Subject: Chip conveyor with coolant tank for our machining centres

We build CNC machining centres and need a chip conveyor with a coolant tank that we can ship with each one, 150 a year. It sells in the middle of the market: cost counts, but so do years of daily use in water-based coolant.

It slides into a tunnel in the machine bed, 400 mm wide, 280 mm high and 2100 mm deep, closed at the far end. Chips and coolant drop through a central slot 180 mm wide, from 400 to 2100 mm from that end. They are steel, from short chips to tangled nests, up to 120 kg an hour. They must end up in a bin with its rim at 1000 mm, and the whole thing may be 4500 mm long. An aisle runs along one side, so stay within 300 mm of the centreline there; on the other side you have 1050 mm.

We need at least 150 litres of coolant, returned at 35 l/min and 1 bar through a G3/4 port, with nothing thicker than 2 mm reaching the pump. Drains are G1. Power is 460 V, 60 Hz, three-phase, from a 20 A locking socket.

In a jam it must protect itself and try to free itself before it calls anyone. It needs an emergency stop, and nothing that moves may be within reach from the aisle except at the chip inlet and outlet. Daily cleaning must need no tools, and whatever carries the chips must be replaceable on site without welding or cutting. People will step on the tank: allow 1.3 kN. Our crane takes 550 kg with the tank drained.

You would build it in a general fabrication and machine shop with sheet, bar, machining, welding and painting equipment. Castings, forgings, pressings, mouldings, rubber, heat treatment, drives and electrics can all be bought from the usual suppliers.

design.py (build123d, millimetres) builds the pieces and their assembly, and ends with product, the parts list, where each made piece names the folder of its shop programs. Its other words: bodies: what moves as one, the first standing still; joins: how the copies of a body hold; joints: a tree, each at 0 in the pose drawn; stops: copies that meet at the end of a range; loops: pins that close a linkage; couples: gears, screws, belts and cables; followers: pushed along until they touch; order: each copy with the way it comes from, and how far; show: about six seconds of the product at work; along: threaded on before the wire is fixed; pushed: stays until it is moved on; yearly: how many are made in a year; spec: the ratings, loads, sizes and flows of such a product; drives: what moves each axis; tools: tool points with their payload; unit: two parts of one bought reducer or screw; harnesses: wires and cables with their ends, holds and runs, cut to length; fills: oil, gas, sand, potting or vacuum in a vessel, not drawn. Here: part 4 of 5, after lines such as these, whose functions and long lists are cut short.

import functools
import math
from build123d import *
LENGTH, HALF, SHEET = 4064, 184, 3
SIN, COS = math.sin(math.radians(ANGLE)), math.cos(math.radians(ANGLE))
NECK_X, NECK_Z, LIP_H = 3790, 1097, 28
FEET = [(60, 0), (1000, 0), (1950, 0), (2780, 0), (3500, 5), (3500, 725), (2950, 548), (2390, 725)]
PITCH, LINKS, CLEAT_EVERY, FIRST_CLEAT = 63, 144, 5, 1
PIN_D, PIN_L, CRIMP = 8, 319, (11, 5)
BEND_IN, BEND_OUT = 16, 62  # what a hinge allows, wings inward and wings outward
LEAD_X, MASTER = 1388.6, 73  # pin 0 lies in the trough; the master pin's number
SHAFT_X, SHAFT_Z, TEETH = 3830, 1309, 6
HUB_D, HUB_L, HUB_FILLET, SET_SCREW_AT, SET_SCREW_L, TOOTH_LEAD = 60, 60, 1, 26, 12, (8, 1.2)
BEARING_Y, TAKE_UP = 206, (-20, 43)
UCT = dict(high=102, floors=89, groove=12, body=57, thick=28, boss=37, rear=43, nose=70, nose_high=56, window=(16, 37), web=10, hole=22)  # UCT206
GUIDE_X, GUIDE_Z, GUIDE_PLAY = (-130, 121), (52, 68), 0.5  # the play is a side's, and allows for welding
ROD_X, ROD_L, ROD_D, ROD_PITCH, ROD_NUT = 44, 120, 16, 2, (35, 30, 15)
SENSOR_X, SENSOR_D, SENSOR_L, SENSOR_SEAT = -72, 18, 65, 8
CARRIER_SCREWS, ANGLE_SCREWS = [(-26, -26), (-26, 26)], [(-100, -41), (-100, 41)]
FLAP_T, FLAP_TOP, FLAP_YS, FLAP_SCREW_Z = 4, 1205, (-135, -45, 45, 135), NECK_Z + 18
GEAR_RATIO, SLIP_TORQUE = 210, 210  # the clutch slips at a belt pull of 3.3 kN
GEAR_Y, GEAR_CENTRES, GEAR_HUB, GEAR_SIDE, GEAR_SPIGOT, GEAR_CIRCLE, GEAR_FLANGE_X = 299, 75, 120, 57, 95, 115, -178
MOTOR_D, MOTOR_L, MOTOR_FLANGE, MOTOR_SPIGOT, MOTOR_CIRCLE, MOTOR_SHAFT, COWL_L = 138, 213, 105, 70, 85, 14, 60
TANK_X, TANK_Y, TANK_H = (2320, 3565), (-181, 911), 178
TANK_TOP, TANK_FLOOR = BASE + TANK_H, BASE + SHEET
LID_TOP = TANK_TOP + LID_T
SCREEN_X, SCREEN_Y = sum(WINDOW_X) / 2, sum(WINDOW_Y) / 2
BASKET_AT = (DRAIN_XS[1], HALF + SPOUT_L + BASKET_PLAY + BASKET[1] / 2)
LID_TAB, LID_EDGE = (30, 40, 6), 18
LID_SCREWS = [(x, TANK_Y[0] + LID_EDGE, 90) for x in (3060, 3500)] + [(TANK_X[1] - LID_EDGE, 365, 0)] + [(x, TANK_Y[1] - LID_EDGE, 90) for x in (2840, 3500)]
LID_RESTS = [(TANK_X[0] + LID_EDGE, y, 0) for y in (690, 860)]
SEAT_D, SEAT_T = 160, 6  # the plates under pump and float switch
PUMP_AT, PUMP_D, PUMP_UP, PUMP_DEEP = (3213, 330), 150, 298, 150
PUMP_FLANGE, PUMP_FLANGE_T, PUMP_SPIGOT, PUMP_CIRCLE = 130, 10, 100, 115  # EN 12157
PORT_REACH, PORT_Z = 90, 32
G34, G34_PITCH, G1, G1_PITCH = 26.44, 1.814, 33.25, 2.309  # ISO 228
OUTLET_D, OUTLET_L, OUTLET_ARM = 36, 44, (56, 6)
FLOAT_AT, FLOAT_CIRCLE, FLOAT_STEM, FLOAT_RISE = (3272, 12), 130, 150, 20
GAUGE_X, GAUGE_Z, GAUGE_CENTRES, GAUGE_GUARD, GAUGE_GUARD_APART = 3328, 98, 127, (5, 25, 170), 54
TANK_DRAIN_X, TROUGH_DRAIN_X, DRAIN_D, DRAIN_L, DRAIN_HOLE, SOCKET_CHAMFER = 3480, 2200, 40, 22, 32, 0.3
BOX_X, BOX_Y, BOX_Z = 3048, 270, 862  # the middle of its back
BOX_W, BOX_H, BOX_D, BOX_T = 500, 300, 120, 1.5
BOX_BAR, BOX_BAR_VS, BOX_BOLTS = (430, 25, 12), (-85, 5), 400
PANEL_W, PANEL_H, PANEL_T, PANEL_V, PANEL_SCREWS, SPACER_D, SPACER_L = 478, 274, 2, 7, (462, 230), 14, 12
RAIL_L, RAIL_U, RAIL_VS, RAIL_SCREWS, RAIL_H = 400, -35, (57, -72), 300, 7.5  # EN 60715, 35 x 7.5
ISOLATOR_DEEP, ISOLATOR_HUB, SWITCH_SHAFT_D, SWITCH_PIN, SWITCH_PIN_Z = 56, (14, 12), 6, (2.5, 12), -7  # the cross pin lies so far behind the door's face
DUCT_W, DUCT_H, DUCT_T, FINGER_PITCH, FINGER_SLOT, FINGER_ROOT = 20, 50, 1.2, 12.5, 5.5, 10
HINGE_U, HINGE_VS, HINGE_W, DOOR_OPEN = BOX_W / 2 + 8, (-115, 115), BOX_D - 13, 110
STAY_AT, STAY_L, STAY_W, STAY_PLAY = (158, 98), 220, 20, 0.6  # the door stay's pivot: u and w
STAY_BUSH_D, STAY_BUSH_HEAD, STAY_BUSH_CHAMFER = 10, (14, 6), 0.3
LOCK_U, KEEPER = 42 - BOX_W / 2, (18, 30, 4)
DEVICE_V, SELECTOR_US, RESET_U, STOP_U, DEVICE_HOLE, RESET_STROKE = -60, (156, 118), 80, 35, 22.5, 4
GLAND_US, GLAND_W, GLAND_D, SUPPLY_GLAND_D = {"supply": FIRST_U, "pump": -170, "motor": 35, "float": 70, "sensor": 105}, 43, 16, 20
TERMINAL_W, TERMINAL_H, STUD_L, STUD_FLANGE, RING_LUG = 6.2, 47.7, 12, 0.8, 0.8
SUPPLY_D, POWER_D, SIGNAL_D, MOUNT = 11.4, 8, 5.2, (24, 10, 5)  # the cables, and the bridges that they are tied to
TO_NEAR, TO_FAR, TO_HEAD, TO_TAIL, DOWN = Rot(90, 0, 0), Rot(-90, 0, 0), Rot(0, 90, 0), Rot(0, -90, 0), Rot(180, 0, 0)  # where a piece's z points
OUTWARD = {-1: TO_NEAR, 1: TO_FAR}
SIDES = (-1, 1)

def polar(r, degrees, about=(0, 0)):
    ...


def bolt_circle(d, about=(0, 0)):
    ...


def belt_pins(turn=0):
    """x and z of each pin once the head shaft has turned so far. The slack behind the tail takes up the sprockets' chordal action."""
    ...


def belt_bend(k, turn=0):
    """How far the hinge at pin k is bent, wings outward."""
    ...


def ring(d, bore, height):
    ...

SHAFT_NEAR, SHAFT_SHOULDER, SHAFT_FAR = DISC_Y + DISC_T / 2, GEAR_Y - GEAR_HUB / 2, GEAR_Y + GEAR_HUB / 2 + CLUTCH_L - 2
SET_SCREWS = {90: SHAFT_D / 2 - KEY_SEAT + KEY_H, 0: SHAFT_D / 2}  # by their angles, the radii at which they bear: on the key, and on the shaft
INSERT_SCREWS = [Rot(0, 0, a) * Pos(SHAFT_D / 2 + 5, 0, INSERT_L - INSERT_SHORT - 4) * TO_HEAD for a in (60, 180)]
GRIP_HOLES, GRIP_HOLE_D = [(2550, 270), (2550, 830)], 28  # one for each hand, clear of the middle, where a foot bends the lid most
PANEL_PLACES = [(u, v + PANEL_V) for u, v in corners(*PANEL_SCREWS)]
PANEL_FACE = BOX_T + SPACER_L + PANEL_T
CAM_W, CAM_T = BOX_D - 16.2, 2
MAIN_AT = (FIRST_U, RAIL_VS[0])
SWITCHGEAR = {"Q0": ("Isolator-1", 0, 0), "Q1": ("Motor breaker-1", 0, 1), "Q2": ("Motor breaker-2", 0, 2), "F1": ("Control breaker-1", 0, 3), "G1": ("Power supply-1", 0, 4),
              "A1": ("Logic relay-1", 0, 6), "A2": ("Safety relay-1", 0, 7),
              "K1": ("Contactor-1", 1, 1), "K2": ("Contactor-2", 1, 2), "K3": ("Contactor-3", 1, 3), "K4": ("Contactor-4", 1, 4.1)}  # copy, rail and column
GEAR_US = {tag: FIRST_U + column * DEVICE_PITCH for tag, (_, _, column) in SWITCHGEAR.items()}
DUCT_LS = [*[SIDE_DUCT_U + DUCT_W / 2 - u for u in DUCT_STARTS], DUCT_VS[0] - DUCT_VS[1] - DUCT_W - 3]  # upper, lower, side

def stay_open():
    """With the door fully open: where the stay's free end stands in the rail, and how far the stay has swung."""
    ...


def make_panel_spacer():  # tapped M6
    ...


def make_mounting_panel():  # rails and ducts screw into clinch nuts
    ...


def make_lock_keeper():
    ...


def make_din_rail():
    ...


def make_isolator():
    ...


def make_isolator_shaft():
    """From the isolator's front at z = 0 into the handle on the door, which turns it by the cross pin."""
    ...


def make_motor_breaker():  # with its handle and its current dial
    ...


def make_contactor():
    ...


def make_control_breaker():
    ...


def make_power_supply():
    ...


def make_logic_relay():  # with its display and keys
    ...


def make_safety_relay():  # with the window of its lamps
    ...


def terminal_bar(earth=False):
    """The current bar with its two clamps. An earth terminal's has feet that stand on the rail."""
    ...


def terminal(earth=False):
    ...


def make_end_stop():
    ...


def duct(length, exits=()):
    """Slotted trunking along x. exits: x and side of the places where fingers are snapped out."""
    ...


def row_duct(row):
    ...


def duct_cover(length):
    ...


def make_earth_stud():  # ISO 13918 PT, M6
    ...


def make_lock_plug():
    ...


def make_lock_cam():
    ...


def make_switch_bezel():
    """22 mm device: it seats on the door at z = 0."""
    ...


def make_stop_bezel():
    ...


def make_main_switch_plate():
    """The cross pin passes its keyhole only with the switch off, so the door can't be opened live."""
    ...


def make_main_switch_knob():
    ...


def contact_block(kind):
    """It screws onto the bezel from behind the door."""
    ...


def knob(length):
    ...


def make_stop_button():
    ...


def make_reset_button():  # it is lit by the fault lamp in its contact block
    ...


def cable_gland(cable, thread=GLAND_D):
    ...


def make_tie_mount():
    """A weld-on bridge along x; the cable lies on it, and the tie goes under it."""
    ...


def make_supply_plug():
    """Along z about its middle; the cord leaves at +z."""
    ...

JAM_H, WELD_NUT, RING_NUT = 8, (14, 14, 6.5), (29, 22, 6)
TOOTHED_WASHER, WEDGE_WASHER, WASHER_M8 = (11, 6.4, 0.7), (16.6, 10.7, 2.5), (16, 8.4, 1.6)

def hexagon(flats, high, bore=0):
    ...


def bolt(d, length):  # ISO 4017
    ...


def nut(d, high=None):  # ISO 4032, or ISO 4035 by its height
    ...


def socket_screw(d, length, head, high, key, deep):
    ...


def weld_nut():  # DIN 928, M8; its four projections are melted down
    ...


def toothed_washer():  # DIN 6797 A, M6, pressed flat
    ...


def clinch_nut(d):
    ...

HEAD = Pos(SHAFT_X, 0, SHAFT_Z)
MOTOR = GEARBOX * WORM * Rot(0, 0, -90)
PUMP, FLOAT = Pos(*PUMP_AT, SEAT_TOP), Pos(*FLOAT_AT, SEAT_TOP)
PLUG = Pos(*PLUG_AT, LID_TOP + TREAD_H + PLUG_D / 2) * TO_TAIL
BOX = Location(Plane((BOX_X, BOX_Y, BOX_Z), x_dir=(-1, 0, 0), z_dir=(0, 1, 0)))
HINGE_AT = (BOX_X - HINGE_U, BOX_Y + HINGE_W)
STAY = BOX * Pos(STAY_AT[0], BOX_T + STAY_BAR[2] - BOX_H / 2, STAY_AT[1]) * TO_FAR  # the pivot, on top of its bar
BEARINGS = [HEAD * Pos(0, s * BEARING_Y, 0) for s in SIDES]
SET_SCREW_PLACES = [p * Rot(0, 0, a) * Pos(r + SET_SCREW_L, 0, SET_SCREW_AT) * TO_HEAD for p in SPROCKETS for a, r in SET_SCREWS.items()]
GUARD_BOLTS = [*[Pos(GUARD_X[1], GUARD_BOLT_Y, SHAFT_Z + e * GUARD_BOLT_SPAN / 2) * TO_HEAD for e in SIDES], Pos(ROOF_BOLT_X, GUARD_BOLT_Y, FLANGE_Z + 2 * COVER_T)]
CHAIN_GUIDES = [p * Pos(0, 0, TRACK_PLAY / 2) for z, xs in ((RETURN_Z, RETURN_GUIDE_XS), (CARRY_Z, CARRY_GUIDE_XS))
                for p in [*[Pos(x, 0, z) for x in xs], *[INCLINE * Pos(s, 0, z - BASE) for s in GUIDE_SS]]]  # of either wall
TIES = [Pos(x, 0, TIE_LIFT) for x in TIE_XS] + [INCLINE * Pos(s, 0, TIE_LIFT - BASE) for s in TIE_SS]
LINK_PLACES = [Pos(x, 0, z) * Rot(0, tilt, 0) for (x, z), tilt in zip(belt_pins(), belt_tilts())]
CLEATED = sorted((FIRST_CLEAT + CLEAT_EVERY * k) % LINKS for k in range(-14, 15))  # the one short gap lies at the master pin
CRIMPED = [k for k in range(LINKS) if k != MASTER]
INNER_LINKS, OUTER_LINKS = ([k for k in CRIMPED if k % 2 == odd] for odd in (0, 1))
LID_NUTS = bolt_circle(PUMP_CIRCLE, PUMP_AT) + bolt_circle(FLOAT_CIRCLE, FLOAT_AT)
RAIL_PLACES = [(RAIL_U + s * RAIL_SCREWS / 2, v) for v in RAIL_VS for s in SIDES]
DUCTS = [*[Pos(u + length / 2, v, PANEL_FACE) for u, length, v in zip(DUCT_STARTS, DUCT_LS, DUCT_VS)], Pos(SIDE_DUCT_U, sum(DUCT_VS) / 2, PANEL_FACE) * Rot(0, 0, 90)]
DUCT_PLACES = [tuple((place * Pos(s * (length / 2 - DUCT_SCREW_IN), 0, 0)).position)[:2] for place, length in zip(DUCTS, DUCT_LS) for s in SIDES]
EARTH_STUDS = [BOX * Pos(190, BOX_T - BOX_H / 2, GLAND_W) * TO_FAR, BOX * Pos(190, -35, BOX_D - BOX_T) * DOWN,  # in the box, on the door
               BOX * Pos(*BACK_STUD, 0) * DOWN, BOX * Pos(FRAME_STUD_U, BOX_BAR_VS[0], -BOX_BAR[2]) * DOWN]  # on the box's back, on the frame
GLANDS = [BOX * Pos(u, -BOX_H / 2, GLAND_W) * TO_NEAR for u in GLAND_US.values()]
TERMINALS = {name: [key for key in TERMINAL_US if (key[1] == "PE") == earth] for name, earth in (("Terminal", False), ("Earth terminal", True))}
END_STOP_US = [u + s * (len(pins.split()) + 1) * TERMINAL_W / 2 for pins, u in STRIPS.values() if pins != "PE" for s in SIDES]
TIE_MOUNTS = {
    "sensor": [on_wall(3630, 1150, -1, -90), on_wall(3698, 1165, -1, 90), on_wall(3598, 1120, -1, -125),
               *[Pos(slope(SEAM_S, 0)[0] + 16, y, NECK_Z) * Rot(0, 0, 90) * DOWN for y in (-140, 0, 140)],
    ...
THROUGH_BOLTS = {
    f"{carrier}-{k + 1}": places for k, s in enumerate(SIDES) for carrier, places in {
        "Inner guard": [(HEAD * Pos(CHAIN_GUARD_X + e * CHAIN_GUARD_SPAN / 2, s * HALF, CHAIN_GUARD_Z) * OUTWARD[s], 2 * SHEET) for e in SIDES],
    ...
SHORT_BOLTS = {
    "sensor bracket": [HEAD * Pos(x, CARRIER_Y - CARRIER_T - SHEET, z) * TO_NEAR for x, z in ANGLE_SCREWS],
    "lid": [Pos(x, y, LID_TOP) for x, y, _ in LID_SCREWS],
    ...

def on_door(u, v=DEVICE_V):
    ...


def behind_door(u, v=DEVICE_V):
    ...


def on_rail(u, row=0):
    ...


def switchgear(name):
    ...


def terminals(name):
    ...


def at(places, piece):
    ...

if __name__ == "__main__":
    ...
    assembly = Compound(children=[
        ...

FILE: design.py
        on_door(LOCK_U, 0) * make_lock_plug(),  # Lock plug-1
        BOX * Pos(LOCK_U, 0, CAM_W) * make_lock_cam(),  # Lock cam-1
        BOX * Pos(LOCK_U, 0, CAM_W - CAM_T) * DOWN * ring(9, 4.3, 0.8),  # Cam washer-1
        BOX * Pos(LOCK_U, 0, CAM_W - CAM_T - 0.8) * DOWN * socket_screw(4, 8, 7, 4, 3, 2.2),  # Cam screw-1
        behind_door(LOCK_U, 0) * hexagon(22, 3, 19),  # Lock nut-1
        BOX * Pos(BOX_T + (KEEPER[0] - BOX_W) / 2, 0, CAM_W) * make_lock_keeper(),  # Lock keeper-1
        *at([BOX * Pos(u, v, BOX_T) for u, v in PANEL_PLACES], make_panel_spacer()),  # Panel spacer
        BOX * Pos(0, 0, BOX_T + SPACER_L) * make_mounting_panel(),  # Mounting panel-1
        *at([BOX * Pos(u, v, BOX_T + SPACER_L) * DOWN for u, v in RAIL_PLACES + DUCT_PLACES], clinch_nut(4)),  # Panel nut
        *at([BOX * Pos(RAIL_U, v, PANEL_FACE) for v in RAIL_VS], make_din_rail()),  # DIN rail
        *at([BOX * Pos(u, v, PANEL_FACE + 1) for u, v in RAIL_PLACES], socket_screw(4, 8, 7, 4, 3, 2.2)),  # Rail screw
        on_rail(GEAR_US["Q0"]) * make_isolator(),  # Isolator-1
        on_rail(GEAR_US["Q0"]) * Pos(0, 0, ISOLATOR_DEEP) * make_isolator_shaft(),  # Isolator shaft-1
        *at(switchgear("Motor breaker"), make_motor_breaker()),  # Motor breaker
        *at(switchgear("Contactor"), make_contactor()),  # Contactor
        *at(switchgear("Control breaker"), make_control_breaker()),  # Control breaker
        *at(switchgear("Power supply"), make_power_supply()),  # Power supply
        *at(switchgear("Logic relay"), make_logic_relay()),  # Logic relay
        *at(switchgear("Safety relay"), make_safety_relay()),  # Safety relay
        *at(terminals("Terminal"), terminal()),  # Terminal
        *at(terminals("Terminal"), terminal_bar()),  # Terminal bar
        *at(terminals("Earth terminal"), terminal(earth=True)),  # Earth terminal
        *at(terminals("Earth terminal"), terminal_bar(earth=True)),  # Earth terminal bar
        *at([on_rail(u, 1) for u in END_STOP_US], make_end_stop()),  # End stop
        BOX * DUCTS[0] * row_duct(0),  # Upper duct-1
        BOX * DUCTS[1] * row_duct(1),  # Lower duct-1
        BOX * DUCTS[2] * duct(DUCT_LS[2]),  # Side duct-1
        BOX * DUCTS[0] * Pos(0, 0, DUCT_H) * duct_cover(DUCT_LS[0]),  # Upper duct cover-1
        BOX * DUCTS[1] * Pos(0, 0, DUCT_H) * duct_cover(DUCT_LS[1]),  # Lower duct cover-1
        BOX * DUCTS[2] * Pos(0, 0, DUCT_H) * duct_cover(DUCT_LS[2]),  # Side duct cover-1
        *at([BOX * Pos(u, v, PANEL_FACE + DUCT_T) for u, v in DUCT_PLACES], socket_screw(4, 8, 7, 4, 3, 2.2)),  # Duct screw
        *at(EARTH_STUDS, make_earth_stud()),  # Earth stud
        *at([p * Pos(0, 0, STUD_FLANGE + RING_LUG) for p in EARTH_STUDS], toothed_washer()),  # Toothed washer
        *at([p * Pos(0, 0, STUD_FLANGE + RING_LUG + TOOTHED_WASHER[2]) for p in EARTH_STUDS], nut(6)),  # Earth nut
        on_door(*MAIN_AT) * make_main_switch_plate(),  # Main switch plate-1
        on_door(*MAIN_AT) * make_main_switch_knob(),  # Main switch knob-1
        behind_door(*MAIN_AT) * ring(*RING_NUT),  # Handle nut-1
        *at(map(on_door, SELECTOR_US), make_switch_bezel()),  # Selector bezel
        *at(map(on_door, SELECTOR_US), knob(28)),  # Selector knob
        *at(map(behind_door, SELECTOR_US), contact_block("Selector contacts")),  # Selector contacts
        on_door(STOP_U) * make_stop_bezel(),  # Stop bezel-1
        on_door(STOP_U) * make_stop_button(),  # Stop button-1
        behind_door(STOP_U) * contact_block("Stop contacts"),  # Stop contacts-1
        on_door(RESET_U) * make_switch_bezel(),  # Reset bezel-1
        on_door(RESET_U) * make_reset_button(),  # Reset button-1
        behind_door(RESET_U) * contact_block("Reset contacts"),  # Reset contacts-1
        GLANDS[0] * cable_gland(SUPPLY_D, SUPPLY_GLAND_D),  # Supply gland-1
        GLANDS[0] * Pos(0, 0, -BOX_T) * DOWN * hexagon(26, 6, SUPPLY_GLAND_D),  # Supply gland nut-1
        *at(GLANDS[1:3], cable_gland(POWER_D)),  # Power gland
        *at(GLANDS[3:], cable_gland(SIGNAL_D)),  # Signal gland
        *at([p for group in TIE_MOUNTS.values() for p in group], make_tie_mount()),  # Tie mount
        *at([p * Pos(0, 0, -BOX_T) * DOWN for p in GLANDS[1:]], hexagon(22, 5, GLAND_D)),  # Gland nut
        PLUG * make_supply_plug(),  # Supply plug-1
        *at([p for group in THROUGH_BOLTS.values() for p, _ in group], bolt(8, 16)),  # Cover bolt
        *at([p * Pos(0, 0, -grip) * DOWN for group in THROUGH_BOLTS.values() for p, grip in group], weld_nut()),  # Cover nut
        *at([p for group in SHORT_BOLTS.values() for p in group], bolt(6, 12)),  # Short bolt
        *at([Pos(NECK_X, y, FLAP_SCREW_Z) * TO_HEAD for y in FLAP_YS], bolt(6, 12)),  # Flap bolt
    ])


# ---------------------------------------------------------------- product


def some(name, *numbers):
    return [f"{name}-{k}" for k in numbers]


def every(name, count=2):
    return some(name, *range(1, count + 1))


def first(*names):
    return [f"{name}-1" for name in names]


def of_group(name, groups, *keys):
    """The copies of a fastener that belong to these groups of it."""
    owners = [key for key, places in groups.items() for _ in places]
    return [f"{name}-{k + 1}" for k, owner in enumerate(owners) if owner in keys]


def spot(place, *offset):
    return list((place * Pos(*offset)).position)


def pointing(place, *way):
    return [b - a for a, b in zip(spot(place), spot(place, *way))]


def made(material, finish, *names, **more):
    return {name: {"folder": name.lower().replace(" ", "_"), "material": material, "finish": finish, **more} for name in names}


def unit(bought, parts):
    """parts: material, finish, grams and any threads of each."""
    return {name: {"bought": bought, "material": material, "finish": finish, "grams": grams, **({"threads": threads} if threads else {})} for name, (material, finish, grams, *threads) in parts.items()}


def tapped(d, pitch, start, end, places=((0, 0),), male=False):
    return [{"male": male, "d": d, "pitch": pitch, "from": [x, y, start], "to": [x, y, end]} for x, y in places]


def threaded(d, pitch, start, end, places=((0, 0),)):
    return tapped(d, pitch, start, end, places, male=True)


S235, DC01, C45, STAINLESS = "mild steel S235", "steel DC01", "steel C45", "stainless steel 304"
DIE_CAST, BRASS, NYLON, RUBBER = "aluminium A380", "brass CW617N", "PA6 V0", "rubber NBR"
PAINT, DRIVE_PAINT, PUMP_PAINT, ZINC = "#8e9eab paint", "#46628a paint", "#22242c paint", "zinc steel"
BLACK, GREY, YELLOW, RED = "black plastic", "light grey plastic", "#d2bb3c plastic", "#c0281e plastic"

PIECES = {
    **made(S235, PAINT, "Trough floor", "Incline floor", "Near side wall", "Far side wall", "Head wall", "Foot bar", "Tail liner", "Foot liner", "Neck liner",
           "Return track", "Carry track", "Return hold down", "Carry hold down", "Chain guide", "Incline skirt", "Skirt lip", "Skirt end", "Near infeed skirt", "Far infeed skirt", "Tail cover", "Throat plate",
           "Cross tie", "Tail saddle", "Tail tube", "Incline flange", "Head flange", "Lifting lug", "Take up guide", "Take up bracket", "Torque pad", "Torque pin", "Torque arm",
           "Incline cover", "Hood knee", "Hood top", "End plate", "Inner guard", "Drive guard", "Guard roof", "Guard lug", "Sensor bracket", "Spout cheek", "Basket guide",
           "Tank floor", "Tank front wall", "Tank back wall", "Tank partition", "Tank baffle", "Screen guide", "Lid bearer", "Window bearer", "Joint angle", "Lid ledge", "Drain spout", "Basket stop",
           "Gauge guard", "Pump plate", "Outlet arm", "Box stand", "Lock keeper", "Stay bar", "Stay rail"),
    **made(S235, ZINC, "Flap bar", threads=tapped(6, 1, 0, 6, [(0, y) for y in FLAP_YS])),
    **made(S235, PAINT, "Sensor carrier", threads=tapped(6, 1, SHEET, 0, ANGLE_SCREWS)),
    **made(S235, PAINT, "Lid tab", threads=tapped(6, 1, LID_TAB[2], 0)),
    **made(S235, PAINT, "Drain socket", threads=tapped(G1, G1_PITCH, DRAIN_L, 0)),
    **made(S235, PAINT, "Outlet socket", threads=tapped(G34, G34_PITCH, OUTLET_L, 0)),
    **made(S235, PAINT, "Switch flange", threads=tapped(G1, G1_PITCH, SEAT_T, 0)),
    **made(S235, PAINT, "Box bar", threads=tapped(6, 1, BOX_BAR[2], 0, [(s * BOX_BOLTS / 2, 0) for s in SIDES])),
    **made(S235, PAINT, "Panel spacer", threads=tapped(6, 1, SPACER_L, 0)),
    **made(RUBBER, "black rubber", "Scraper flap"),
    **made(DC01, "steel", "Belt plate", "Near belt wing", "Far belt wing", "Belt cleat"),
    **made(C45, "steel", "Belt pin", set=True),
    **made(C45, "steel", "Belt master pin"),
    **made(C45, "steel", "Head shaft", threads=[{"male": False, "d": 10, "pitch": 1.5, "from": [0, y, 0], "to": [0, y - 25 * s, 0]} for y, s in zip((SHAFT_NEAR, SHAFT_FAR), SIDES)]),

    **made(C45, "blackened steel", "Sprocket", threads=[{"male": False, "d": 8, "pitch": 1.25, "from": [*polar(HUB_D / 2, a), SET_SCREW_AT], "to": [*polar(r, a), SET_SCREW_AT]} for a, r in SET_SCREWS.items()]),
    **made(C45, "blackened steel", "Tail disc"),
    **made(S235, "blackened steel", "Tail axle"),
    **made(S235, "#d8432e paint", "Signal disc"),
    **made(S235, ZINC, "End washer", "Door stay", "Flap spacer"),
    **made(S235, ZINC, "Rod nut", threads=tapped(ROD_D, ROD_PITCH, ROD_NUT[2], 0)),
    **made(S235, ZINC, "Stay bush", threads=tapped(6, 1, 0, SHEET + STAY_PLAY + STAY_BUSH_HEAD[1])),
    **made(STAINLESS, "stainless steel", "Chip basket", "Coarse screen", "Fine screen"),
    **made("aluminium 5052-H32", "aluminium", "Front lid", "Rear lid"),
    **made(DC01, PAINT, "Control box", "Box door"),
    **made("galvanised steel DX51D", ZINC, "Mounting panel"),
    **{name: {"bought": size} for name, size in {
        "Cover bolt": "ISO4017 M8x16", "Bearing screw": "ISO4026 M6x5", "Cam screw": "ISO4762 M4x8", "Cam washer": "ISO7089 M4",
        "Short bolt": "ISO4017 M6x12", "Flap bolt": "ISO4017 M6x12", "Carrier bolt": "ISO4017 M6x16", "Flange bolt": "ISO4017 M6x16",
        "Pump bolt": "ISO4017 M6x25", "Motor bolt": "ISO4017 M6x20", "Torque arm bolt": "ISO4017 M8x20", "Bracket bolt": "ISO4017 M8x25", "Shaft bolt": "ISO4017 M10x25",
        "Take up rod": f"ROD M16x{ROD_L}", "Adjusting nut": "ISO4032 M16", "Jam nut": "ISO4035 M16", "Gauge nut": "ISO4032 M10",
        "Set screw": f"ISO4026 M8x{SET_SCREW_L}", "Master washer": "ISO7089 M8", "Lid peg": "ISO4762 M6x8", "Rail screw": "ISO4762 M4x8", "Lid nut": "CLINCH M6",
        "Duct screw": "ISO4762 M4x8", "Panel nut": "CLINCH M4", "Earth nut": "ISO4032 M6", "Stay bolt": "ISO4017 M6x25",
        "Guard bolt": "ISO4017 M8x16", "Axle screw": "ISO4762 M8x40", "Axle washer": "ISO7089 M8"}.items()},
    **unit("slotted spring pin ISO 8752 4 x 16, heavy duty, 11.24 kN", {"Disc dowel": ("spring steel", "blackened steel", 0.93)}),
    **unit("slotted spring pin ISO 8752 6 x 40, heavy duty, 26.04 kN", {"Axle pin": ("spring steel", "blackened steel", 5.3)}),
    **unit("hole plug 16 mm, flat head 20, panel 0.8 to 3.2", {"Hole plug": ("PA6", "#8e9eab plastic", 0.95)}),
    **unit("toothed lock washer DIN 6797 A 6.4", {"Toothed washer": (C45, ZINC, 0.3)}),
    **unit("wedge lock washer pair DIN 25201 M10", {"Lock washer": (C45, ZINC, 2.3)}),
    **unit("square weld nut DIN 928 M8, unplated", {"Cover nut": (S235, PAINT, 7.5, *tapped(8, 1.25, 0, WELD_NUT[2]))}),
    **unit("hollow pin conveyor chain, pitch 63, rollers 30", {"Chain inner link": (C45, "blackened steel", 175), "Chain outer link": (C45, "blackened steel", 100),
                                                               "Chain connecting link": (C45, "blackened steel", 91)}),
    **unit("headed hollow connecting pin 11.5 x 23, for conveyor chain of pitch 63", {"Chain connecting pin": (C45, "blackened steel", 11)}),
    "Split pin": {"bought": "split pin ISO 1234 2 x 16", "material": S235, "finish": ZINC, "grams": 0.4, "set": True},
    **unit("parallel key DIN 6885 A 8 x 7 x 56", {"Sprocket key": (C45, "steel", 24)}),
    **unit("parallel key DIN 6885 A 8 x 7 x 80", {"Drive key": (C45, "steel", 34)}),
    **unit("take-up ball bearing unit UCT206, sealed, with set screws", {
        "Take up housing": ("cast iron", "#4f7fb0 paint", 1170, *tapped(6, 1, UCT["thick"] / 2, UCT["thick"] / 2 - 12, CARRIER_SCREWS)),  # sold without these holes; the maker taps them
        "Bearing inner ring": ("bearing steel 100Cr6", "steel", 152,
                               *[{"male": False, "d": 6, "pitch": 1, "from": spot(p), "to": spot(p, 0, 0, -5)} for p in INSERT_SCREWS])}),
    **unit("inductive sensor M18, flush, 5 mm, PNP, 24 V 0.2 W", {"Rotation sensor": (BRASS, "nickel", 55, *threaded(SENSOR_D, 1, 0, 46))}),
    **unit("sensor nut M18 x 1", {"Sensor nut": (BRASS, "nickel", 8, *tapped(SENSOR_D, 1, 0, 4))}),
    **unit("angled plug M12, 4 pins", {"Sensor plug": (NYLON, BLACK, 12, *tapped(12, 1, 0, 9))}),
    **unit(f"worm gearbox 075 with planetary first stage, 210:1, slip clutch set to {SLIP_TORQUE} N m, hollow shaft 28, input IEC 71 B14", {
        "Gearbox housing": (DIE_CAST, DRIVE_PAINT, 7600, *tapped(8, 1.25, GEAR_SIDE, GEAR_SIDE - 16, bolt_circle(GEAR_CIRCLE))),
        "Gearbox hollow shaft": (C45, "steel", 1310), "Gearbox wheel": ("phosphor bronze", "bronze", 1570), "Gearbox worm": ("case-hardening steel 16MnCr5", "steel", 1500),
        "Clutch cone": (C45, "steel", 680), "Clutch spring": ("spring steel", "blackened steel", 258), "Clutch nut": (C45, "steel", 130)}),
    **unit("three-phase motor IEC 71 B14, 460 V 250 W, 1700 rpm", {
        "Motor housing": (DIE_CAST, DRIVE_PAINT, 3800, *tapped(6, 1, 0, -12, bolt_circle(MOTOR_CIRCLE))), "Motor cowl": (DC01, DRIVE_PAINT, 400), "Motor shaft": (C45, "steel", 1900)}),
    **unit("immersion coolant pump with motor, 40 l/min, 460 V 250 W, 3400 rpm", {
        "Pump housing": (DIE_CAST, PUMP_PAINT, 6600, {"male": False, "d": G34, "pitch": G34_PITCH, "from": [-PORT_REACH, 0, PORT_Z], "to": [17 - PORT_REACH, 0, PORT_Z]}),
        "Pump cowl": (DC01, PUMP_PAINT, 480), "Pump rotor": (STAINLESS, "stainless steel", 900)}),
    **unit("hose elbow R3/4 x 19", {"Hose elbow": (BRASS, PUMP_PAINT, 170, *threaded(G34, G34_PITCH, 0, -16.5))}),
    **unit("coolant hose 19 x 27, NBR, 10 bar", {"Delivery hose": (RUBBER, "black rubber", 125)}),
    **unit("worm drive hose clip 20-32", {"Hose clip": (STAINLESS, "stainless steel", 13)}),
    **unit("float switch G1 with reed contact, 24 V", {"Float switch": (DIE_CAST, "#5b5548 paint", 320, *threaded(G1, G1_PITCH, 0, -14)), "Float": ("PP", BLACK, 12)}),
    **unit("push-in filler cap 80", {"Filler cap": ("HDPE", "#b3a648 plastic", 150)}),
    **unit("level gauge 127, M10", {"Level gauge": (DIE_CAST, "aluminium", 200, *threaded(10, 1.5, 0, -21, [(0, e * GAUGE_CENTRES / 2) for e in SIDES]))}),
    **unit("screw plug DIN 908 G1", {"Drain plug": (S235, ZINC, 135, *threaded(G1, G1_PITCH, 0, -16))}),
    **unit("sealing ring DIN 7603 33 x 39 x 2", {"Drain ring": ("copper", "copper", 5.5)}),
    **unit("self-adhesive foam seal 10 x 3", {"Door seal": ("foam", "black rubber", 6)}),
    **unit("weld-on hinge 50", {"Hinge pin half": (S235, PAINT, 25), "Hinge socket half": (S235, PAINT, 11)}),
    **unit("quarter-turn cam lock 19", {"Lock barrel": ("zinc", "chrome", 17, *threaded(19, 1, 0, -16)), "Lock plug": ("zinc", "chrome", 16, *tapped(4, 0.7, CAM_W - BOX_D - CAM_T, CAM_W - BOX_D + 7))}),
    **unit("lock cam 27", {"Lock cam": (S235, ZINC, 8)}),
    **unit("lock nut M19 x 1", {"Lock nut": (S235, ZINC, 3, *tapped(19, 1, 0, 3))}),
    **unit("mounting rail EN 60715 35 x 7.5", {"DIN rail": (S235, ZINC, 145)}),
    **unit("motor protection breaker 0.63-1 A, 3 poles, 460 V", {"Motor breaker": (NYLON, GREY, 280)}),
    **unit("contactor 9 A, 3 poles and 2 NC mirror contacts, 460 V, coil 24 V", {"Contactor": (NYLON, GREY, 230)}),
    **unit("circuit breaker C2, 2 poles, 480 V", {"Control breaker": (NYLON, GREY, 220)}),
    **unit("rail power supply 460 V to 24 V 30 W", {"Power supply": (NYLON, GREY, 260)}),
    **unit("logic relay 24 V, 8 inputs, 4 relays", {"Logic relay": (NYLON, GREY, 200)}),
    **unit("safety relay 24 V 2 W, two channels, monitored reset, 2 NO", {"Safety relay": (NYLON, YELLOW, 190)}),
    **unit("rail terminal 4 mm2, 32 A", {"Terminal": (NYLON, GREY, 5), "Terminal bar": (BRASS, "nickel", 5)}),
    **unit("rail earth terminal 4 mm2", {"Earth terminal": (NYLON, "#7fb03a plastic", 5), "Earth terminal bar": (BRASS, "nickel", 8)}),
    **unit("rail end stop 6", {"End stop": (NYLON, "dark grey plastic", 5)}),
    **{f"{name} duct{part}": {"bought": f"slotted trunking{part} 20 x 50, {length:g} long", "material": "PVC", "finish": GREY}
       for name, length in zip(("Upper", "Lower", "Side"), DUCT_LS) for part in ("", " cover")},
    **unit("weld stud M6 x 12, ISO 13918 PT, steel 4.8, copper plated", {"Earth stud": (S235, "copper", 2.8, *threaded(6, 1, STUD_FLANGE, STUD_L))}),
    **unit("rail isolator switch 25 A, 3 poles, 460 V, with shaft", {"Isolator": (NYLON, GREY, 130), "Isolator shaft": (C45, ZINC, 22)}),
    **unit("door-coupling rotary handle 22, lockable", {"Main switch plate": (NYLON, YELLOW, 14, *threaded(22, 1, 0, -13)), "Main switch knob": (NYLON, RED, 10)}),
    **unit("selector switch 22, 3 positions", {"Selector bezel": (NYLON, "chrome", 11, *threaded(22, 1, 0, -13)), "Selector knob": (NYLON, BLACK, 6)}),
    **unit("contact block 2 NO, 24 V", {"Selector contacts": (NYLON, BLACK, 35, *tapped(22, 1, 0, 12))}),
    **unit("emergency stop switch 22, latching", {"Stop bezel": (NYLON, YELLOW, 14, *threaded(22, 1, 0, -13)), "Stop button": (NYLON, RED, 22)}),
    **unit("contact block 2 NC, 24 V", {"Stop contacts": (NYLON, BLACK, 35, *tapped(22, 1, 0, 12))}),
    **unit("push button switch 22, spring return, with lens", {"Reset bezel": (NYLON, "chrome", 11, *threaded(22, 1, 0, -13)), "Reset button": ("PC", "#2f6fd0 plastic", 2)}),
    **unit("contact block 1 NO with LED, 24 V 0.5 W", {"Reset contacts": (NYLON, BLACK, 35, *tapped(22, 1, 0, 12))}),
    **unit("ring nut M22 x 1", {"Handle nut": (NYLON, BLACK, 2, *tapped(22, 1, 0, RING_NUT[2]))}),
    **unit("cable gland M20 x 1.5, 7 to 13 mm", {"Supply gland": (NYLON, BLACK, 11, *threaded(SUPPLY_GLAND_D, 1.5, 0, -8))}),
    **unit("gland nut M20 x 1.5", {"Supply gland nut": (NYLON, BLACK, 2, *tapped(SUPPLY_GLAND_D, 1.5, 0, 6))}),
    **unit("cable gland M16 x 1.5, 5 to 10 mm", {"Power gland": (NYLON, BLACK, 7, *threaded(GLAND_D, 1.5, 0, -8))}),
    **unit("cable gland M16 x 1.5, 3 to 7 mm", {"Signal gland": (NYLON, BLACK, 8, *threaded(GLAND_D, 1.5, 0, -8))}),
    **unit("weld-on cable tie mount", {"Tie mount": (S235, PAINT, 7)}),
    **unit("gland nut M16 x 1.5", {"Gland nut": (NYLON, BLACK, 1.3, *tapped(GLAND_D, 1.5, 0, 5))}),
    **unit("locking plug NEMA L16-20P, 480 V", {"Supply plug": (NYLON, YELLOW, 190)}),
}
PIECES["Rotation sensor"]["threads"] += threaded(12, 1, SENSOR_L, SENSOR_L - 9)


# The belt is a closed chain of links. Link 0 slides in the trough; the others hang on it, forward and backward, and the master pin closes the two ends.
def chains(k):
    if k == MASTER:
        return every("Chain connecting link")
    name, links = ("Chain outer link", OUTER_LINKS) if k % 2 else ("Chain inner link", INNER_LINKS)
    return some(name, 2 * links.index(k) + 1, 2 * links.index(k) + 2)


def plate(k):
    return f"Belt plate-{k + 1}"


def on_plate(k):
    return [f"Near belt wing-{k + 1}", f"Far belt wing-{k + 1}", *(some("Belt cleat", CLEATED.index(k) + 1) if k in CLEATED else [])]


def crimped_pins(k):
    """An outer link carries the pins at both its ends."""
    return [f"Belt pin-{CRIMPED.index(j) + 1}" for j in (k, (k + 1) % LINKS) if k % 2 and j != MASTER]


def leader(k):
    return k - 1 if k < MASTER else (k + 1) % LINKS


def belt_hinge(k):
    pin, way = (k, 1) if k < MASTER else (leader(k), -1)
    x, z = belt_pins()[pin]
    return {"name": f"hinge {pin}", "type": "hinge", "on": f"link {leader(k)}", "moves": f"link {k}", "at": [x, 0, z], "axis": [0, way, 0],
            "range": [-BEND_IN - belt_bend(pin), BEND_OUT - belt_bend(pin)], "limp": True}


def running(turn):
    return {"head shaft": turn, "pump": 12 * turn, **{f"hinge {k}": round(belt_bend(k, turn) - belt_bend(k), 4) for k in CRIMPED}}


def joint(name, kind, on, at, axis, span=None, **more):
    return {"name": name, "type": kind, "on": on, "moves": name, "at": spot(at), "axis": axis, **({"range": list(span)} if span else {}), **more}


def joined(kind, to, *copies):
    return [[copy, to, kind] for copy in copies]


def put(copies, way=None, travel=60):
    return {"put": [copies] if isinstance(copies, str) else copies, **({"from": way, "travel": travel} if way else {})}


def group(name, steps, way, travel):
    return [{"group": name, "steps": steps}, put(f"@{name}", way, travel)]


def led(copies, *moves):
    return {**put(copies), "path": list(moves)}


def cover_bolts(*carriers):
    return of_group("Cover bolt", THROUGH_BOLTS, *carriers)


def cover_nuts(*carriers):
    return of_group("Cover nut", THROUGH_BOLTS, *carriers)


def short_bolts(key):
    return of_group("Short bolt", SHORT_BOLTS, key)


ABOVE, BELOW, NEAR, FAR, FRONT, REAR = [0, 0, 1], [0, 0, -1], [0, -1, 0], [0, 1, 0], [1, 0, 0], [-1, 0, 0]
OFF_INCLINE = [-SIN, 0, COS]
WALLS, HEAD_WALLS, SKIRTS = first("Near side wall", "Far side wall"), every("Head wall"), first("Near infeed skirt", "Far infeed skirt")
ON_WALL = ("Return track", "Carry track", "Return hold down", "Carry hold down", "Tail saddle")
WALL_GUIDES = [some("Chain guide", *range(k * len(CHAIN_GUIDES) + 1, (k + 1) * len(CHAIN_GUIDES) + 1)) for k in (0, 1)]
WALL_TABS = [some("Lid tab", 8, 9), some("Lid tab", 10, 11)]
BETWEEN_WALLS = [*first("Tail liner", "Foot liner", "Throat plate"), *every("Cross tie", len(TIES))]
BETWEEN_HEAD_WALLS = ["Neck liner-1", f"Cross tie-{len(TIES) + 1}"]
MOUNTED_ON = [*["Head wall-1"] * 3, *["Incline floor-1"] * 3, *["Far side wall-1"] * 12, "Control box-1", *["Box door-1"] * len(TIE_MOUNTS["door"])]
TERMINAL_COPIES = {key: some(name, k + 1) + some(f"{name} bar", k + 1) for name, keys in TERMINALS.items() for k, key in enumerate(keys)}  # housing and current bar
ON_RAILS = [[copy for copy, row, _ in SWITCHGEAR.values() if row == k] for k in (0, 1)]
END_STOPS = every("End stop", len(END_STOP_US))
DUCT_COPIES, DUCT_COVERS = first("Upper duct", "Lower duct", "Side duct"), first("Upper duct cover", "Lower duct cover", "Side duct cover")
PANEL_NUTS = every("Panel nut", len(RAIL_PLACES + DUCT_PLACES))
GLAND_COPIES = ["Supply gland-1", *every("Power gland"), *every("Signal gland")]
NUTS = {"near nuts": first("Adjusting nut", "Jam nut"), "far nuts": ["Adjusting nut-2", "Jam nut-2"]}  # either side of a bracket
GEARBOX_OUTPUT = first("Gearbox hollow shaft", "Gearbox wheel", "Clutch cone", "Clutch spring", "Clutch nut")  # they turn as one until the clutch slips
MASTER_PIN = ["Belt master pin-1", *every("Chain connecting pin"), *every("Master washer"), *every("Split pin")]
ON_SPROCKET = max((k for k in range(0, LINKS, 2) if belt_pins()[k + 1][0] > SHAFT_X - 1), key=lambda k: belt_pins()[k][1])

BODIES = {
    "frame": ["Trough floor-1"],
    "take-up": [*every("Take up housing"), *every("Take up rod"), *every("Rod nut"), *every("Sensor nut"), *every("Carrier bolt"), *short_bolts("sensor bracket"),
                *first("Sensor carrier", "Sensor bracket", "Rotation sensor", "Sensor plug", "Torque arm", "Gearbox housing", "Motor housing", "Motor cowl"),
                *every("Torque arm bolt", 4), *every("Motor bolt", 4)],
    "head shaft": [*first("Head shaft", "Drive key", "Signal disc", "Disc dowel", "End washer"), *GEARBOX_OUTPUT, *every("Bearing screw", 4), *every("Set screw", 4),
                   *[copy for name in ("Sprocket", "Sprocket key", "Lock washer", "Shaft bolt", "Bearing inner ring") for copy in every(name)]],
    "motor": first("Motor shaft", "Gearbox worm"),  # behind the first stage the worm turns slower than the motor
    **NUTS,
    **{f"link {k}": [plate(k), *on_plate(k), *chains(k), *crimped_pins(k), *MASTER_PIN * (k == MASTER)] for k in range(LINKS)},
    "pump": ["Pump rotor-1"], "float": ["Float-1"],
    "rear lid": ["Rear lid-1"], "basket": ["Chip basket-1"], "coarse screen": ["Coarse screen-1"], "fine screen": ["Fine screen-1"],
    "door stay": ["Door stay-1", "Stay bush-2", *short_bolts("stay")],
    "door": [*first("Box door", "Door seal", "Stay rail", "Lock barrel", "Lock nut", "Main switch plate", "Handle nut", "Stop bezel", "Stop contacts", "Reset bezel", "Reset contacts"),
             *every("Hinge socket half"), *every("Selector bezel"), *every("Selector contacts"), "Earth stud-2", "Toothed washer-2", "Earth nut-2", *of_group("Tie mount", TIE_MOUNTS, "door")],
    "lock": first("Lock plug", "Lock cam", "Cam washer", "Cam screw"), "main switch": ["Main switch knob-1"], "isolator": ["Isolator shaft-1"],
    "belt selector": ["Selector knob-1"], "pump selector": ["Selector knob-2"], "stop button": ["Stop button-1"], "reset button": ["Reset button-1"],
}

JOINS = [
    *joined("weld", "Trough floor-1", *first("Incline floor", "Tail liner", "Foot liner"), *every("Foot bar", 4)), ["Foot liner-1", "Incline floor-1", "weld"],
    *[join for k, wall in enumerate(WALLS) for join in joined("weld", wall, *first("Trough floor", "Incline floor"), *BETWEEN_WALLS, SKIRTS[k], *WALL_GUIDES[k], *WALL_TABS[k],
                                                              *[f"{name}-{k + 1}" for name in (*ON_WALL, "Incline skirt", "Skirt end", "Head wall", "Incline flange", "Lifting lug")])],
    *[join for k, wall in enumerate(HEAD_WALLS) for join in joined("weld", wall, "Incline floor-1", *BETWEEN_HEAD_WALLS,
                                                                   *[f"{name}-{k + 1}" for name in ("Return track", "Carry track", "Incline skirt", "Head flange")], *some("Take up guide", 2 * k + 1, 2 * k + 2))],
    *[[lug, flange, "weld"] for lug, flange in zip(every("Lifting lug"), every("Incline flange"))],
    *[[f"{name}-{k + 1}", to, "weld"] for k, skirt in enumerate(SKIRTS) for name in ("Skirt lip", "Skirt end") for to in (skirt, f"Incline skirt-{k + 1}")],
    *joined("press", "Tail axle-1", *every("Axle pin")),
    *[[plug, wall, "snap"] for plug, wall in zip(every("Hole plug"), HEAD_WALLS)],
    *joined("weld", "Head wall-2", *every("Guard lug", len(GUARD_BOLTS))),
    *joined("weld", "Torque pad-1", "Head wall-2", "Torque pin-1"),
    *joined("weld", "Far side wall-1", *first("Tank floor", "Tank back wall", "Tank partition", "Lid ledge", "Drain spout", "Box stand", "Outlet arm"), *every("Spout cheek"), "Drain socket-2"),
    *joined("weld", "Drain spout-1", *every("Spout cheek")),
    *joined("weld", "Tank floor-1", *first("Incline floor", "Tank front wall", "Tank back wall", "Tank partition", "Tank baffle", "Basket stop"), *every("Basket guide"), *every("Screen guide"), *some("Foot bar", 5, 6, 7, 8)),
    *joined("weld", "Tank front wall-1", *first("Incline floor", "Tank back wall", "Tank baffle"), *every("Lid bearer"), *every("Gauge guard"), *every("Lid tab", 3)),
    *joined("weld", "Tank back wall-1", "Drain socket-1", "Joint angle-1", *some("Lid tab", 4, 5, 6, 7)),
    *joined("weld", "Tank partition-1", "Screen guide-1", "Joint angle-1", *every("Lid bearer")),
    *joined("weld", "Window bearer-1", "Joint angle-1", "Tank front wall-1"),
    ["Screen guide-2", "Tank baffle-1", "weld"], ["Outlet socket-1", "Outlet arm-1", "weld"], ["Guard roof-1", "Drive guard-1", "weld"],
    *joined("weld", "Hood top-1", "Hood knee-1", "End plate-1"),
    *[join for carrier in THROUGH_BOLTS for join in joined("weld", carrier, *cover_nuts(carrier))],
    *[[f"Tie mount-{k + 1}", wall, "weld"] for k, wall in enumerate(MOUNTED_ON)],
    ["Disc dowel-1", "Head shaft-1", "press"],
    *[join for k in range(LINKS) for join in joined("weld", plate(k), *on_plate(k))],
    *[[pin, link, "stake"] for k in range(LINKS) for pin in crimped_pins(k) for link in chains(k)],
    *joined("press", "Front lid-1", *every("Lid nut", len(LID_NUTS))),
    *joined("press", "Mounting panel-1", *PANEL_NUTS),
    *joined("clamp", "Delivery hose-1", *every("Hose clip"), *every("Hose elbow")),
    *joined("weld", "Control box-1", "Lock keeper-1", "Stay bar-1", *some("Earth stud", 1, 3), *every("Panel spacer", 4), *every("Hinge pin half")),
    *joined("weld", "Box door-1", "Stay rail-1", "Earth stud-2", *every("Hinge socket half")),
    *joined("weld", "Box stand-1", *every("Box bar")), ["Earth stud-4", "Box bar-1", "weld"],
    *joined("snap", "DIN rail-2", *END_STOPS, *[housing for housing, _ in TERMINAL_COPIES.values()]),
    *[[cover, base, "snap"] for cover, base in zip(DUCT_COVERS, DUCT_COPIES)],
    ["Door seal-1", "Box door-1", "glue"],
    *[join for k, devices in enumerate(ON_RAILS) for join in joined("snap", f"DIN rail-{k + 1}", *devices)],
    *joined("rests", "Front lid-1", "Supply plug-1", "Filler cap-1"),
]

JOINTS = [
    joint("take-up", "slide", "frame", HEAD, FRONT, TAKE_UP),  # the belt goes with it: slack when set back, and as far forward as wear has lengthened it
    joint("head shaft", "hinge", "take-up", HEAD, FAR),
    joint("motor", "hinge", "take-up", MOTOR, FRONT),
    *[joint(name, "hinge", "frame", p * Pos(GUIDE_X[1], 0, 0), REAR, [360 * travel / ROD_PITCH for travel in TAKE_UP]) for name, p in zip(NUTS, BEARINGS)],
    joint("belt", "slide", "frame", LINK_PLACES[0], FRONT, (0, CLEAT_EVERY * PITCH), moves="link 0"),  # it runs round without end, either way; the range is from cleat to cleat
    *[belt_hinge(k) for k in (*range(1, MASTER), *range(LINKS - 1, MASTER - 1, -1))],
    joint("pump", "hinge", "frame", PUMP, BELOW),
    joint("float", "slide", "frame", FLOAT, ABOVE, (0, FLOAT_RISE), holds_by="load"),
    joint("rear lid", "slide", "frame", Pos(*GRIP_HOLES[0], LID_TOP), ABOVE, (0, 400), loose=True),
    joint("basket", "slide", "frame", Pos(*BASKET_AT, TANK_FLOOR), ABOVE, (0, TANK_H + 12), loose=True, after={"rear lid": 400}),
    *[joint(name, "slide", "frame", Pos(SCREEN_X, SCREEN_Y, TANK_TOP), ABOVE, (0, TANK_H + 12), comes_out=True) for name in ("coarse screen", "fine screen")],
    joint("door", "hinge", "frame", Pos(*HINGE_AT, BOX_Z), ABOVE, (0, DOOR_OPEN), holds_by="hand", after={"isolator": 0}),  # it opens only with the isolator off; strip X1 stays live
    joint("door stay", "hinge", "frame", STAY, ABOVE, (0, stay_open()[1])),
    joint("lock", "hinge", "door", on_door(LOCK_U, 0), NEAR, (0, 90), holds_by=first("Lock plug", "Lock barrel")),  # locked at 90
    joint("main switch", "hinge", "door", on_door(*MAIN_AT), NEAR, (0, 90), holds_by=first("Main switch knob", "Main switch plate")),
    joint("isolator", "hinge", "frame", on_door(*MAIN_AT), NEAR, (0, 90), holds_by=first("Isolator shaft", "Isolator")),
    *[joint(name, "hinge", "door", on_door(SELECTOR_US[k]), NEAR, (-45, 45), holds_by=[f"Selector knob-{k + 1}", f"Selector bezel-{k + 1}"]) for k, name in enumerate(("belt selector", "pump selector"))],
    joint("stop button", "slide", "door", on_door(STOP_U), NEAR, (0, 5), holds_by=first("Stop button", "Stop bezel")),
    joint("reset button", "slide", "door", on_door(RESET_U), NEAR, (0, RESET_STROKE), holds_by=first("Reset button", "Reset bezel")),
]


def wall_steps(k, outside, inside):
    """A side wall is finished lying flat. One template, turned over for the other wall, sets guides, tracks and saddle; the hold-downs are welded over gauge blocks."""
    return [put(WALLS[k]), put(HEAD_WALLS[k], outside), put(WALL_GUIDES[k] + WALL_TABS[k], inside), put([f"{name}-{k + 1}" for name in ON_WALL], inside, 80),
            put(f"Incline skirt-{k + 1}", inside, 80), put(SKIRTS[k], inside, 80), put([f"Skirt lip-{k + 1}", f"Skirt end-{k + 1}"], inside, 80),
            put([f"Incline flange-{k + 1}", *some("Take up guide", 2 * k + 1, 2 * k + 2)], outside), put([f"Head flange-{k + 1}", f"Lifting lug-{k + 1}"], outside, 90),
            put(cover_nuts(f"Incline flange-{k + 1}", f"Head flange-{k + 1}"), outside, 90), put(cover_nuts(HEAD_WALLS[k]), inside)]


ORDER = [
    put(every("Foot bar", len(FEET))), put("Trough floor-1", ABOVE), put("Incline floor-1", ABOVE),
    *group("far wall", [*wall_steps(1, FAR, NEAR), put([*first("Torque pad", "Box stand", "Outlet arm", "Drain spout", "Lid ledge"), *every("Guard lug", len(GUARD_BOLTS))], FAR),
                        put(["Torque pin-1", *every("Box bar"), *every("Spout cheek")], FAR), put("Earth stud-4", NEAR, 20), put("Outlet socket-1", REAR)], FAR, 100),
    put(BETWEEN_WALLS + BETWEEN_HEAD_WALLS, NEAR, 380),
    *group("near wall", wall_steps(0, NEAR, FAR), NEAR, 100),
    put("Tank floor-1", FRONT, 1300), put("Tank partition-1", FAR, 500), put(every("Screen guide"), FAR, 400), put("Tank baffle-1", FAR, 400),
    put([*first("Joint angle", "Basket stop"), *every("Basket guide")], ABOVE), put([*every("Lid bearer"), "Window bearer-1"], FRONT, 800), put("Tank back wall-1", FAR), put("Tank front wall-1", FRONT, 700),
    put(every("Lid tab", len(LID_SCREWS + LID_RESTS)), ABOVE, 20), put(every("Gauge guard"), NEAR), put(every("Drain socket"), FAR),
    *[put(f"Tie mount-{k + 1}", pointing(p, 0, 0, 1), 20) for k, p in enumerate(TIE_MOUNTS["sensor"] + TIE_MOUNTS["motor"] + TIE_MOUNTS["float"])],
    # The weldment is leak tested and painted here.
    {"group": "tail", "steps": [put("Tail axle-1"), put("Tail tube-1", NEAR, 330), put("Tail disc-1", NEAR), put("Tail disc-2", FAR), put(every("Axle pin"), ABOVE)]},
    led("@tail", [0, 0, 30], [30, 0, 0], [0, 0, 170]), put(every("Axle washer"), ABOVE), put(every("Axle screw"), ABOVE),
    put("Hole plug-1", NEAR, 15), put("Hole plug-2", FAR, 15),  # they come out while the belt is closed, with the take-up set back
    *group("shaft", [put("Head shaft-1"), put(every("Sprocket key"), ABOVE, 10), put("Sprocket-1", NEAR, 180), put("Sprocket-2", FAR, 310),
                     *[put(f"Set screw-{k + 1}", pointing(p, 0, 0, 1), 20) for k, p in enumerate(SET_SCREW_PLACES)],
                     put(first("Take up housing", "Bearing inner ring"), NEAR, 80), put(["Take up housing-2", "Bearing inner ring-2"], FAR, 210), put("Drive key-1", ABOVE, 10),
                     *[put(f"Bearing screw-{2 * k + j + 1}", pointing(OUTWARD[s] * p, 0, 0, 1), 5) for k, s in enumerate(SIDES) for j, p in enumerate(INSERT_SCREWS)],
                     put("Rod nut-1", NEAR, 40), put("Rod nut-2", FAR, 40), put(every("Take up rod"), FRONT, 30), put(every("Jam nut"), FRONT)], FRONT, 330),
    put("Take up bracket-1", FRONT), led("Take up bracket-2", [45, 0, 0], [0, 80, 0]), put(some("Bracket bolt", 1, 2), FRONT, 30),
    led(some("Bracket bolt", 3, 4), [30, 0, 0], [0, 80, 0]), put(every("Adjusting nut"), FRONT, 40),
    {"group": "belt", "steps": [
        put(every("Belt plate", LINKS)), put(every("Near belt wing", LINKS), NEAR, 30), put(every("Far belt wing", LINKS), FAR, 30),
        *[put(f"Belt cleat-{j + 1}", pointing(LINK_PLACES[k], 0, 0, 1), 40) for j, k in enumerate(CLEATED)],
        {"put": [link for k in range(LINKS) for link in chains(k)], "in_place": "threaded"}, put(every("Belt pin", len(CRIMPED)), NEAR, PIN_L + 10),
        put("Chain connecting pin-1", NEAR, 25), put("Chain connecting pin-2", FAR, 25),
        put("Belt master pin-1", NEAR, PIN_L + 10), put("Master washer-1", NEAR, 15), put("Master washer-2", FAR, 15), put(every("Split pin"), [SIN, 0, -COS], 20)]},
    {"put": ["@belt"], "in_place": "threaded"},  # it is fed along the tracks open, and closed at the head with the master pin
    put("Tail cover-1", ABOVE, 100), put(short_bolts("tail"), ABOVE, 15),
    *group("flap", [put("Flap bar-1"), put(["Scraper flap-1", *every("Flap spacer", len(FLAP_YS))], FRONT, 10)], ABOVE, 20), put(every("Flap bolt", len(FLAP_YS)), FRONT, 20),
    put("Sensor carrier-1", NEAR), put(every("Carrier bolt"), NEAR, 15),
    *group("sensor", [put("Rotation sensor-1"), put("Sensor nut-2", FRONT, 20), put("Sensor bracket-1", FRONT), put("Sensor nut-1", FRONT, 12), put("Sensor plug-1", REAR, 15)], NEAR, 60),
    put(short_bolts("sensor bracket"), NEAR, 15), put("Disc dowel-1", NEAR, 20), put("Signal disc-1", NEAR, 20), put("Lock washer-1", NEAR, 10), put("Shaft bolt-1", NEAR, 30),
    *group("gear motor", [put([*first("Gearbox housing", "Gearbox worm"), *GEARBOX_OUTPUT]), put(first("Motor housing", "Motor cowl", "Motor shaft"), REAR),
                          *[led(f"Motor bolt-{k + 1}", [22, 0, 0], pointing(MOTOR, 2 * x, 2 * y, 0)) for k, (x, y) in enumerate(bolt_circle(MOTOR_CIRCLE))],
                          put("Torque arm-1", NEAR, 20), put(every("Torque arm bolt", 4), NEAR, 25)], FAR, 165),
    put("End washer-1", FAR, 10), put("Lock washer-2", FAR, 10), put("Shaft bolt-2", FAR, 30),
    *[step for k, way in ((1, FAR), (2, NEAR)) for step in group(f"inner guard {k}", [put(f"Inner guard-{k}"), put(cover_nuts(f"Inner guard-{k}"), way, 80)], ABOVE, 60)],
    put(cover_bolts("Inner guard-1"), NEAR), put(cover_bolts("Inner guard-2"), FAR, 18),
    put("Incline cover-1", OFF_INCLINE, 120),
    {"group": "hood", "steps": [put("Hood top-1"), put("Hood knee-1", REAR), put("End plate-1", FRONT)]}, led("@hood", [0, 0, 70], [36, 0, 0], [0, 0, 300]),
    put([*cover_bolts(*every("Incline flange")), *cover_bolts("Head flange-1")[:2], *cover_bolts("Head flange-2")[:2]], OFF_INCLINE, 20),
    put([*cover_bolts("Head flange-1")[2:], *cover_bolts("Head flange-2")[2:]], ABOVE, 20), put(cover_bolts("Head wall-1"), NEAR, 20), put(cover_bolts("Head wall-2"), FAR, 20),
    put("Level gauge-1", NEAR, 30), led(every("Gauge nut"), [0, 25, 0], [0, 0, 200]), put(every("Drain ring"), FAR, 10), put(every("Drain plug"), FAR, 25),
    put("Chip basket-1", ABOVE, 190), put(every("Lid peg"), ABOVE, 15), put("Rear lid-1", ABOVE, 120),
    {"group": "lid", "steps": [put("Front lid-1"), put(every("Lid nut", len(LID_NUTS)), BELOW, 10)]}, led("@lid", [0, 35, 0], [30, 0, 20], [800, 0, 0]), put(short_bolts("lid"), ABOVE, 15),
    put(first("Coarse screen", "Fine screen"), ABOVE, 190), put("Filler cap-1", ABOVE, 25),
    put("Pump plate-1", ABOVE, 15), *group("pump", [put(first("Pump housing", "Pump cowl", "Pump rotor")), put("Hose elbow-1", REAR, 20)], ABOVE, 160),  # the elbow has no room to turn over the lid
    *[led(f"Pump bolt-{k + 1}", [0, 0, 27], [x, y, 0], [0, 0, PUMP_UP]) for k, (x, y) in enumerate(bolt_circle(PUMP_CIRCLE / 2))],
    *group("level switch", [put("Switch flange-1"), put(first("Float switch", "Float"), ABOVE, 160)], ABOVE, 160), put(every("Flange bolt", 4), ABOVE, 20),
    put("Hose elbow-2", FRONT, 20), put("Hose clip-1", ABOVE, 30), put("Hose clip-2", BELOW, 30), put("Delivery hose-1", FAR, 40),
    *group("box", [put("Control box-1"), put([*every("Panel spacer", 4), "Lock keeper-1", "Earth stud-1", *of_group("Tie mount", TIE_MOUNTS, "box")], FAR, 120),
                   put("Stay bar-1", FAR), put("Earth stud-3", NEAR, 20), put(every("Hinge pin half"), REAR, 20)], FAR, 60), put(short_bolts("box"), FAR, 15),
    put(some("Toothed washer", 3, 4), NEAR, 12), put(some("Earth nut", 3, 4), NEAR, 12),
    put(GLAND_COPIES, BELOW, 12), put(["Supply gland nut-1", *every("Gland nut", len(GLANDS) - 1)], ABOVE, 10),
    {"group": "panel", "steps": [put("Mounting panel-1"), put(PANEL_NUTS, NEAR, 10), put([*every("DIN rail"), *DUCT_COPIES], FAR, 10),
                                 put([*every("Rail screw", 4), *every("Duct screw", len(DUCT_PLACES))], FAR),
                                 *[put(copies, FAR) for copies in ([*ON_RAILS[0], "Isolator shaft-1"], ON_RAILS[1], *TERMINAL_COPIES.values(), END_STOPS)]]},
    led("@panel", [0, 78, 0], [-9, 0, 0], [0, 60, 0]), put(short_bolts("panel"), FAR, 15),
    put("Toothed washer-1", ABOVE, 12), put("Earth nut-1", ABOVE, 12), put("Supply plug-1", ABOVE), put(DUCT_COVERS, FAR),
    {"group": "door", "steps": [
        put("Box door-1"), put(every("Hinge socket half"), REAR, 20), put(["Earth stud-2", "Stay rail-1", *of_group("Tie mount", TIE_MOUNTS, "door")], NEAR, 20),
        put("Door seal-1", NEAR, 20), put(first("Lock barrel", "Lock plug"), FAR, 25), put(["Lock nut-1", "Toothed washer-2"], NEAR, 20), put("Earth nut-2", NEAR, 12),
        put("Lock cam-1", NEAR, 10), put("Cam washer-1", NEAR, 10), put("Cam screw-1", NEAR, 12),
        put([*first("Main switch plate", "Main switch knob", "Stop bezel", "Stop button", "Reset bezel", "Reset button"), *every("Selector bezel"), *every("Selector knob")], FAR, 45),
        put([*first("Handle nut", "Stop contacts", "Reset contacts"), *every("Selector contacts")], NEAR, 45),
        put("Stay bush-2", BELOW, 20), put("Door stay-1", NEAR), put(short_bolts("stay"), ABOVE, 15), put("Stay bush-1", ABOVE, 10)]},
    {"put": ["@door"], "turn": {"at": [*HINGE_AT, BOX_Z], "axis": ABOVE, "angle": 100}, "from": ABOVE, "travel": 25}, put("Stay bolt-1", BELOW, 30),  # the stay's pivot is bolted with the door open
    *group("guard", [put("Drive guard-1"), put("Guard roof-1", ABOVE)], FAR, 280), put(every("Guard bolt"), FRONT, 20), put("Guard bolt-3", ABOVE, 20),
]
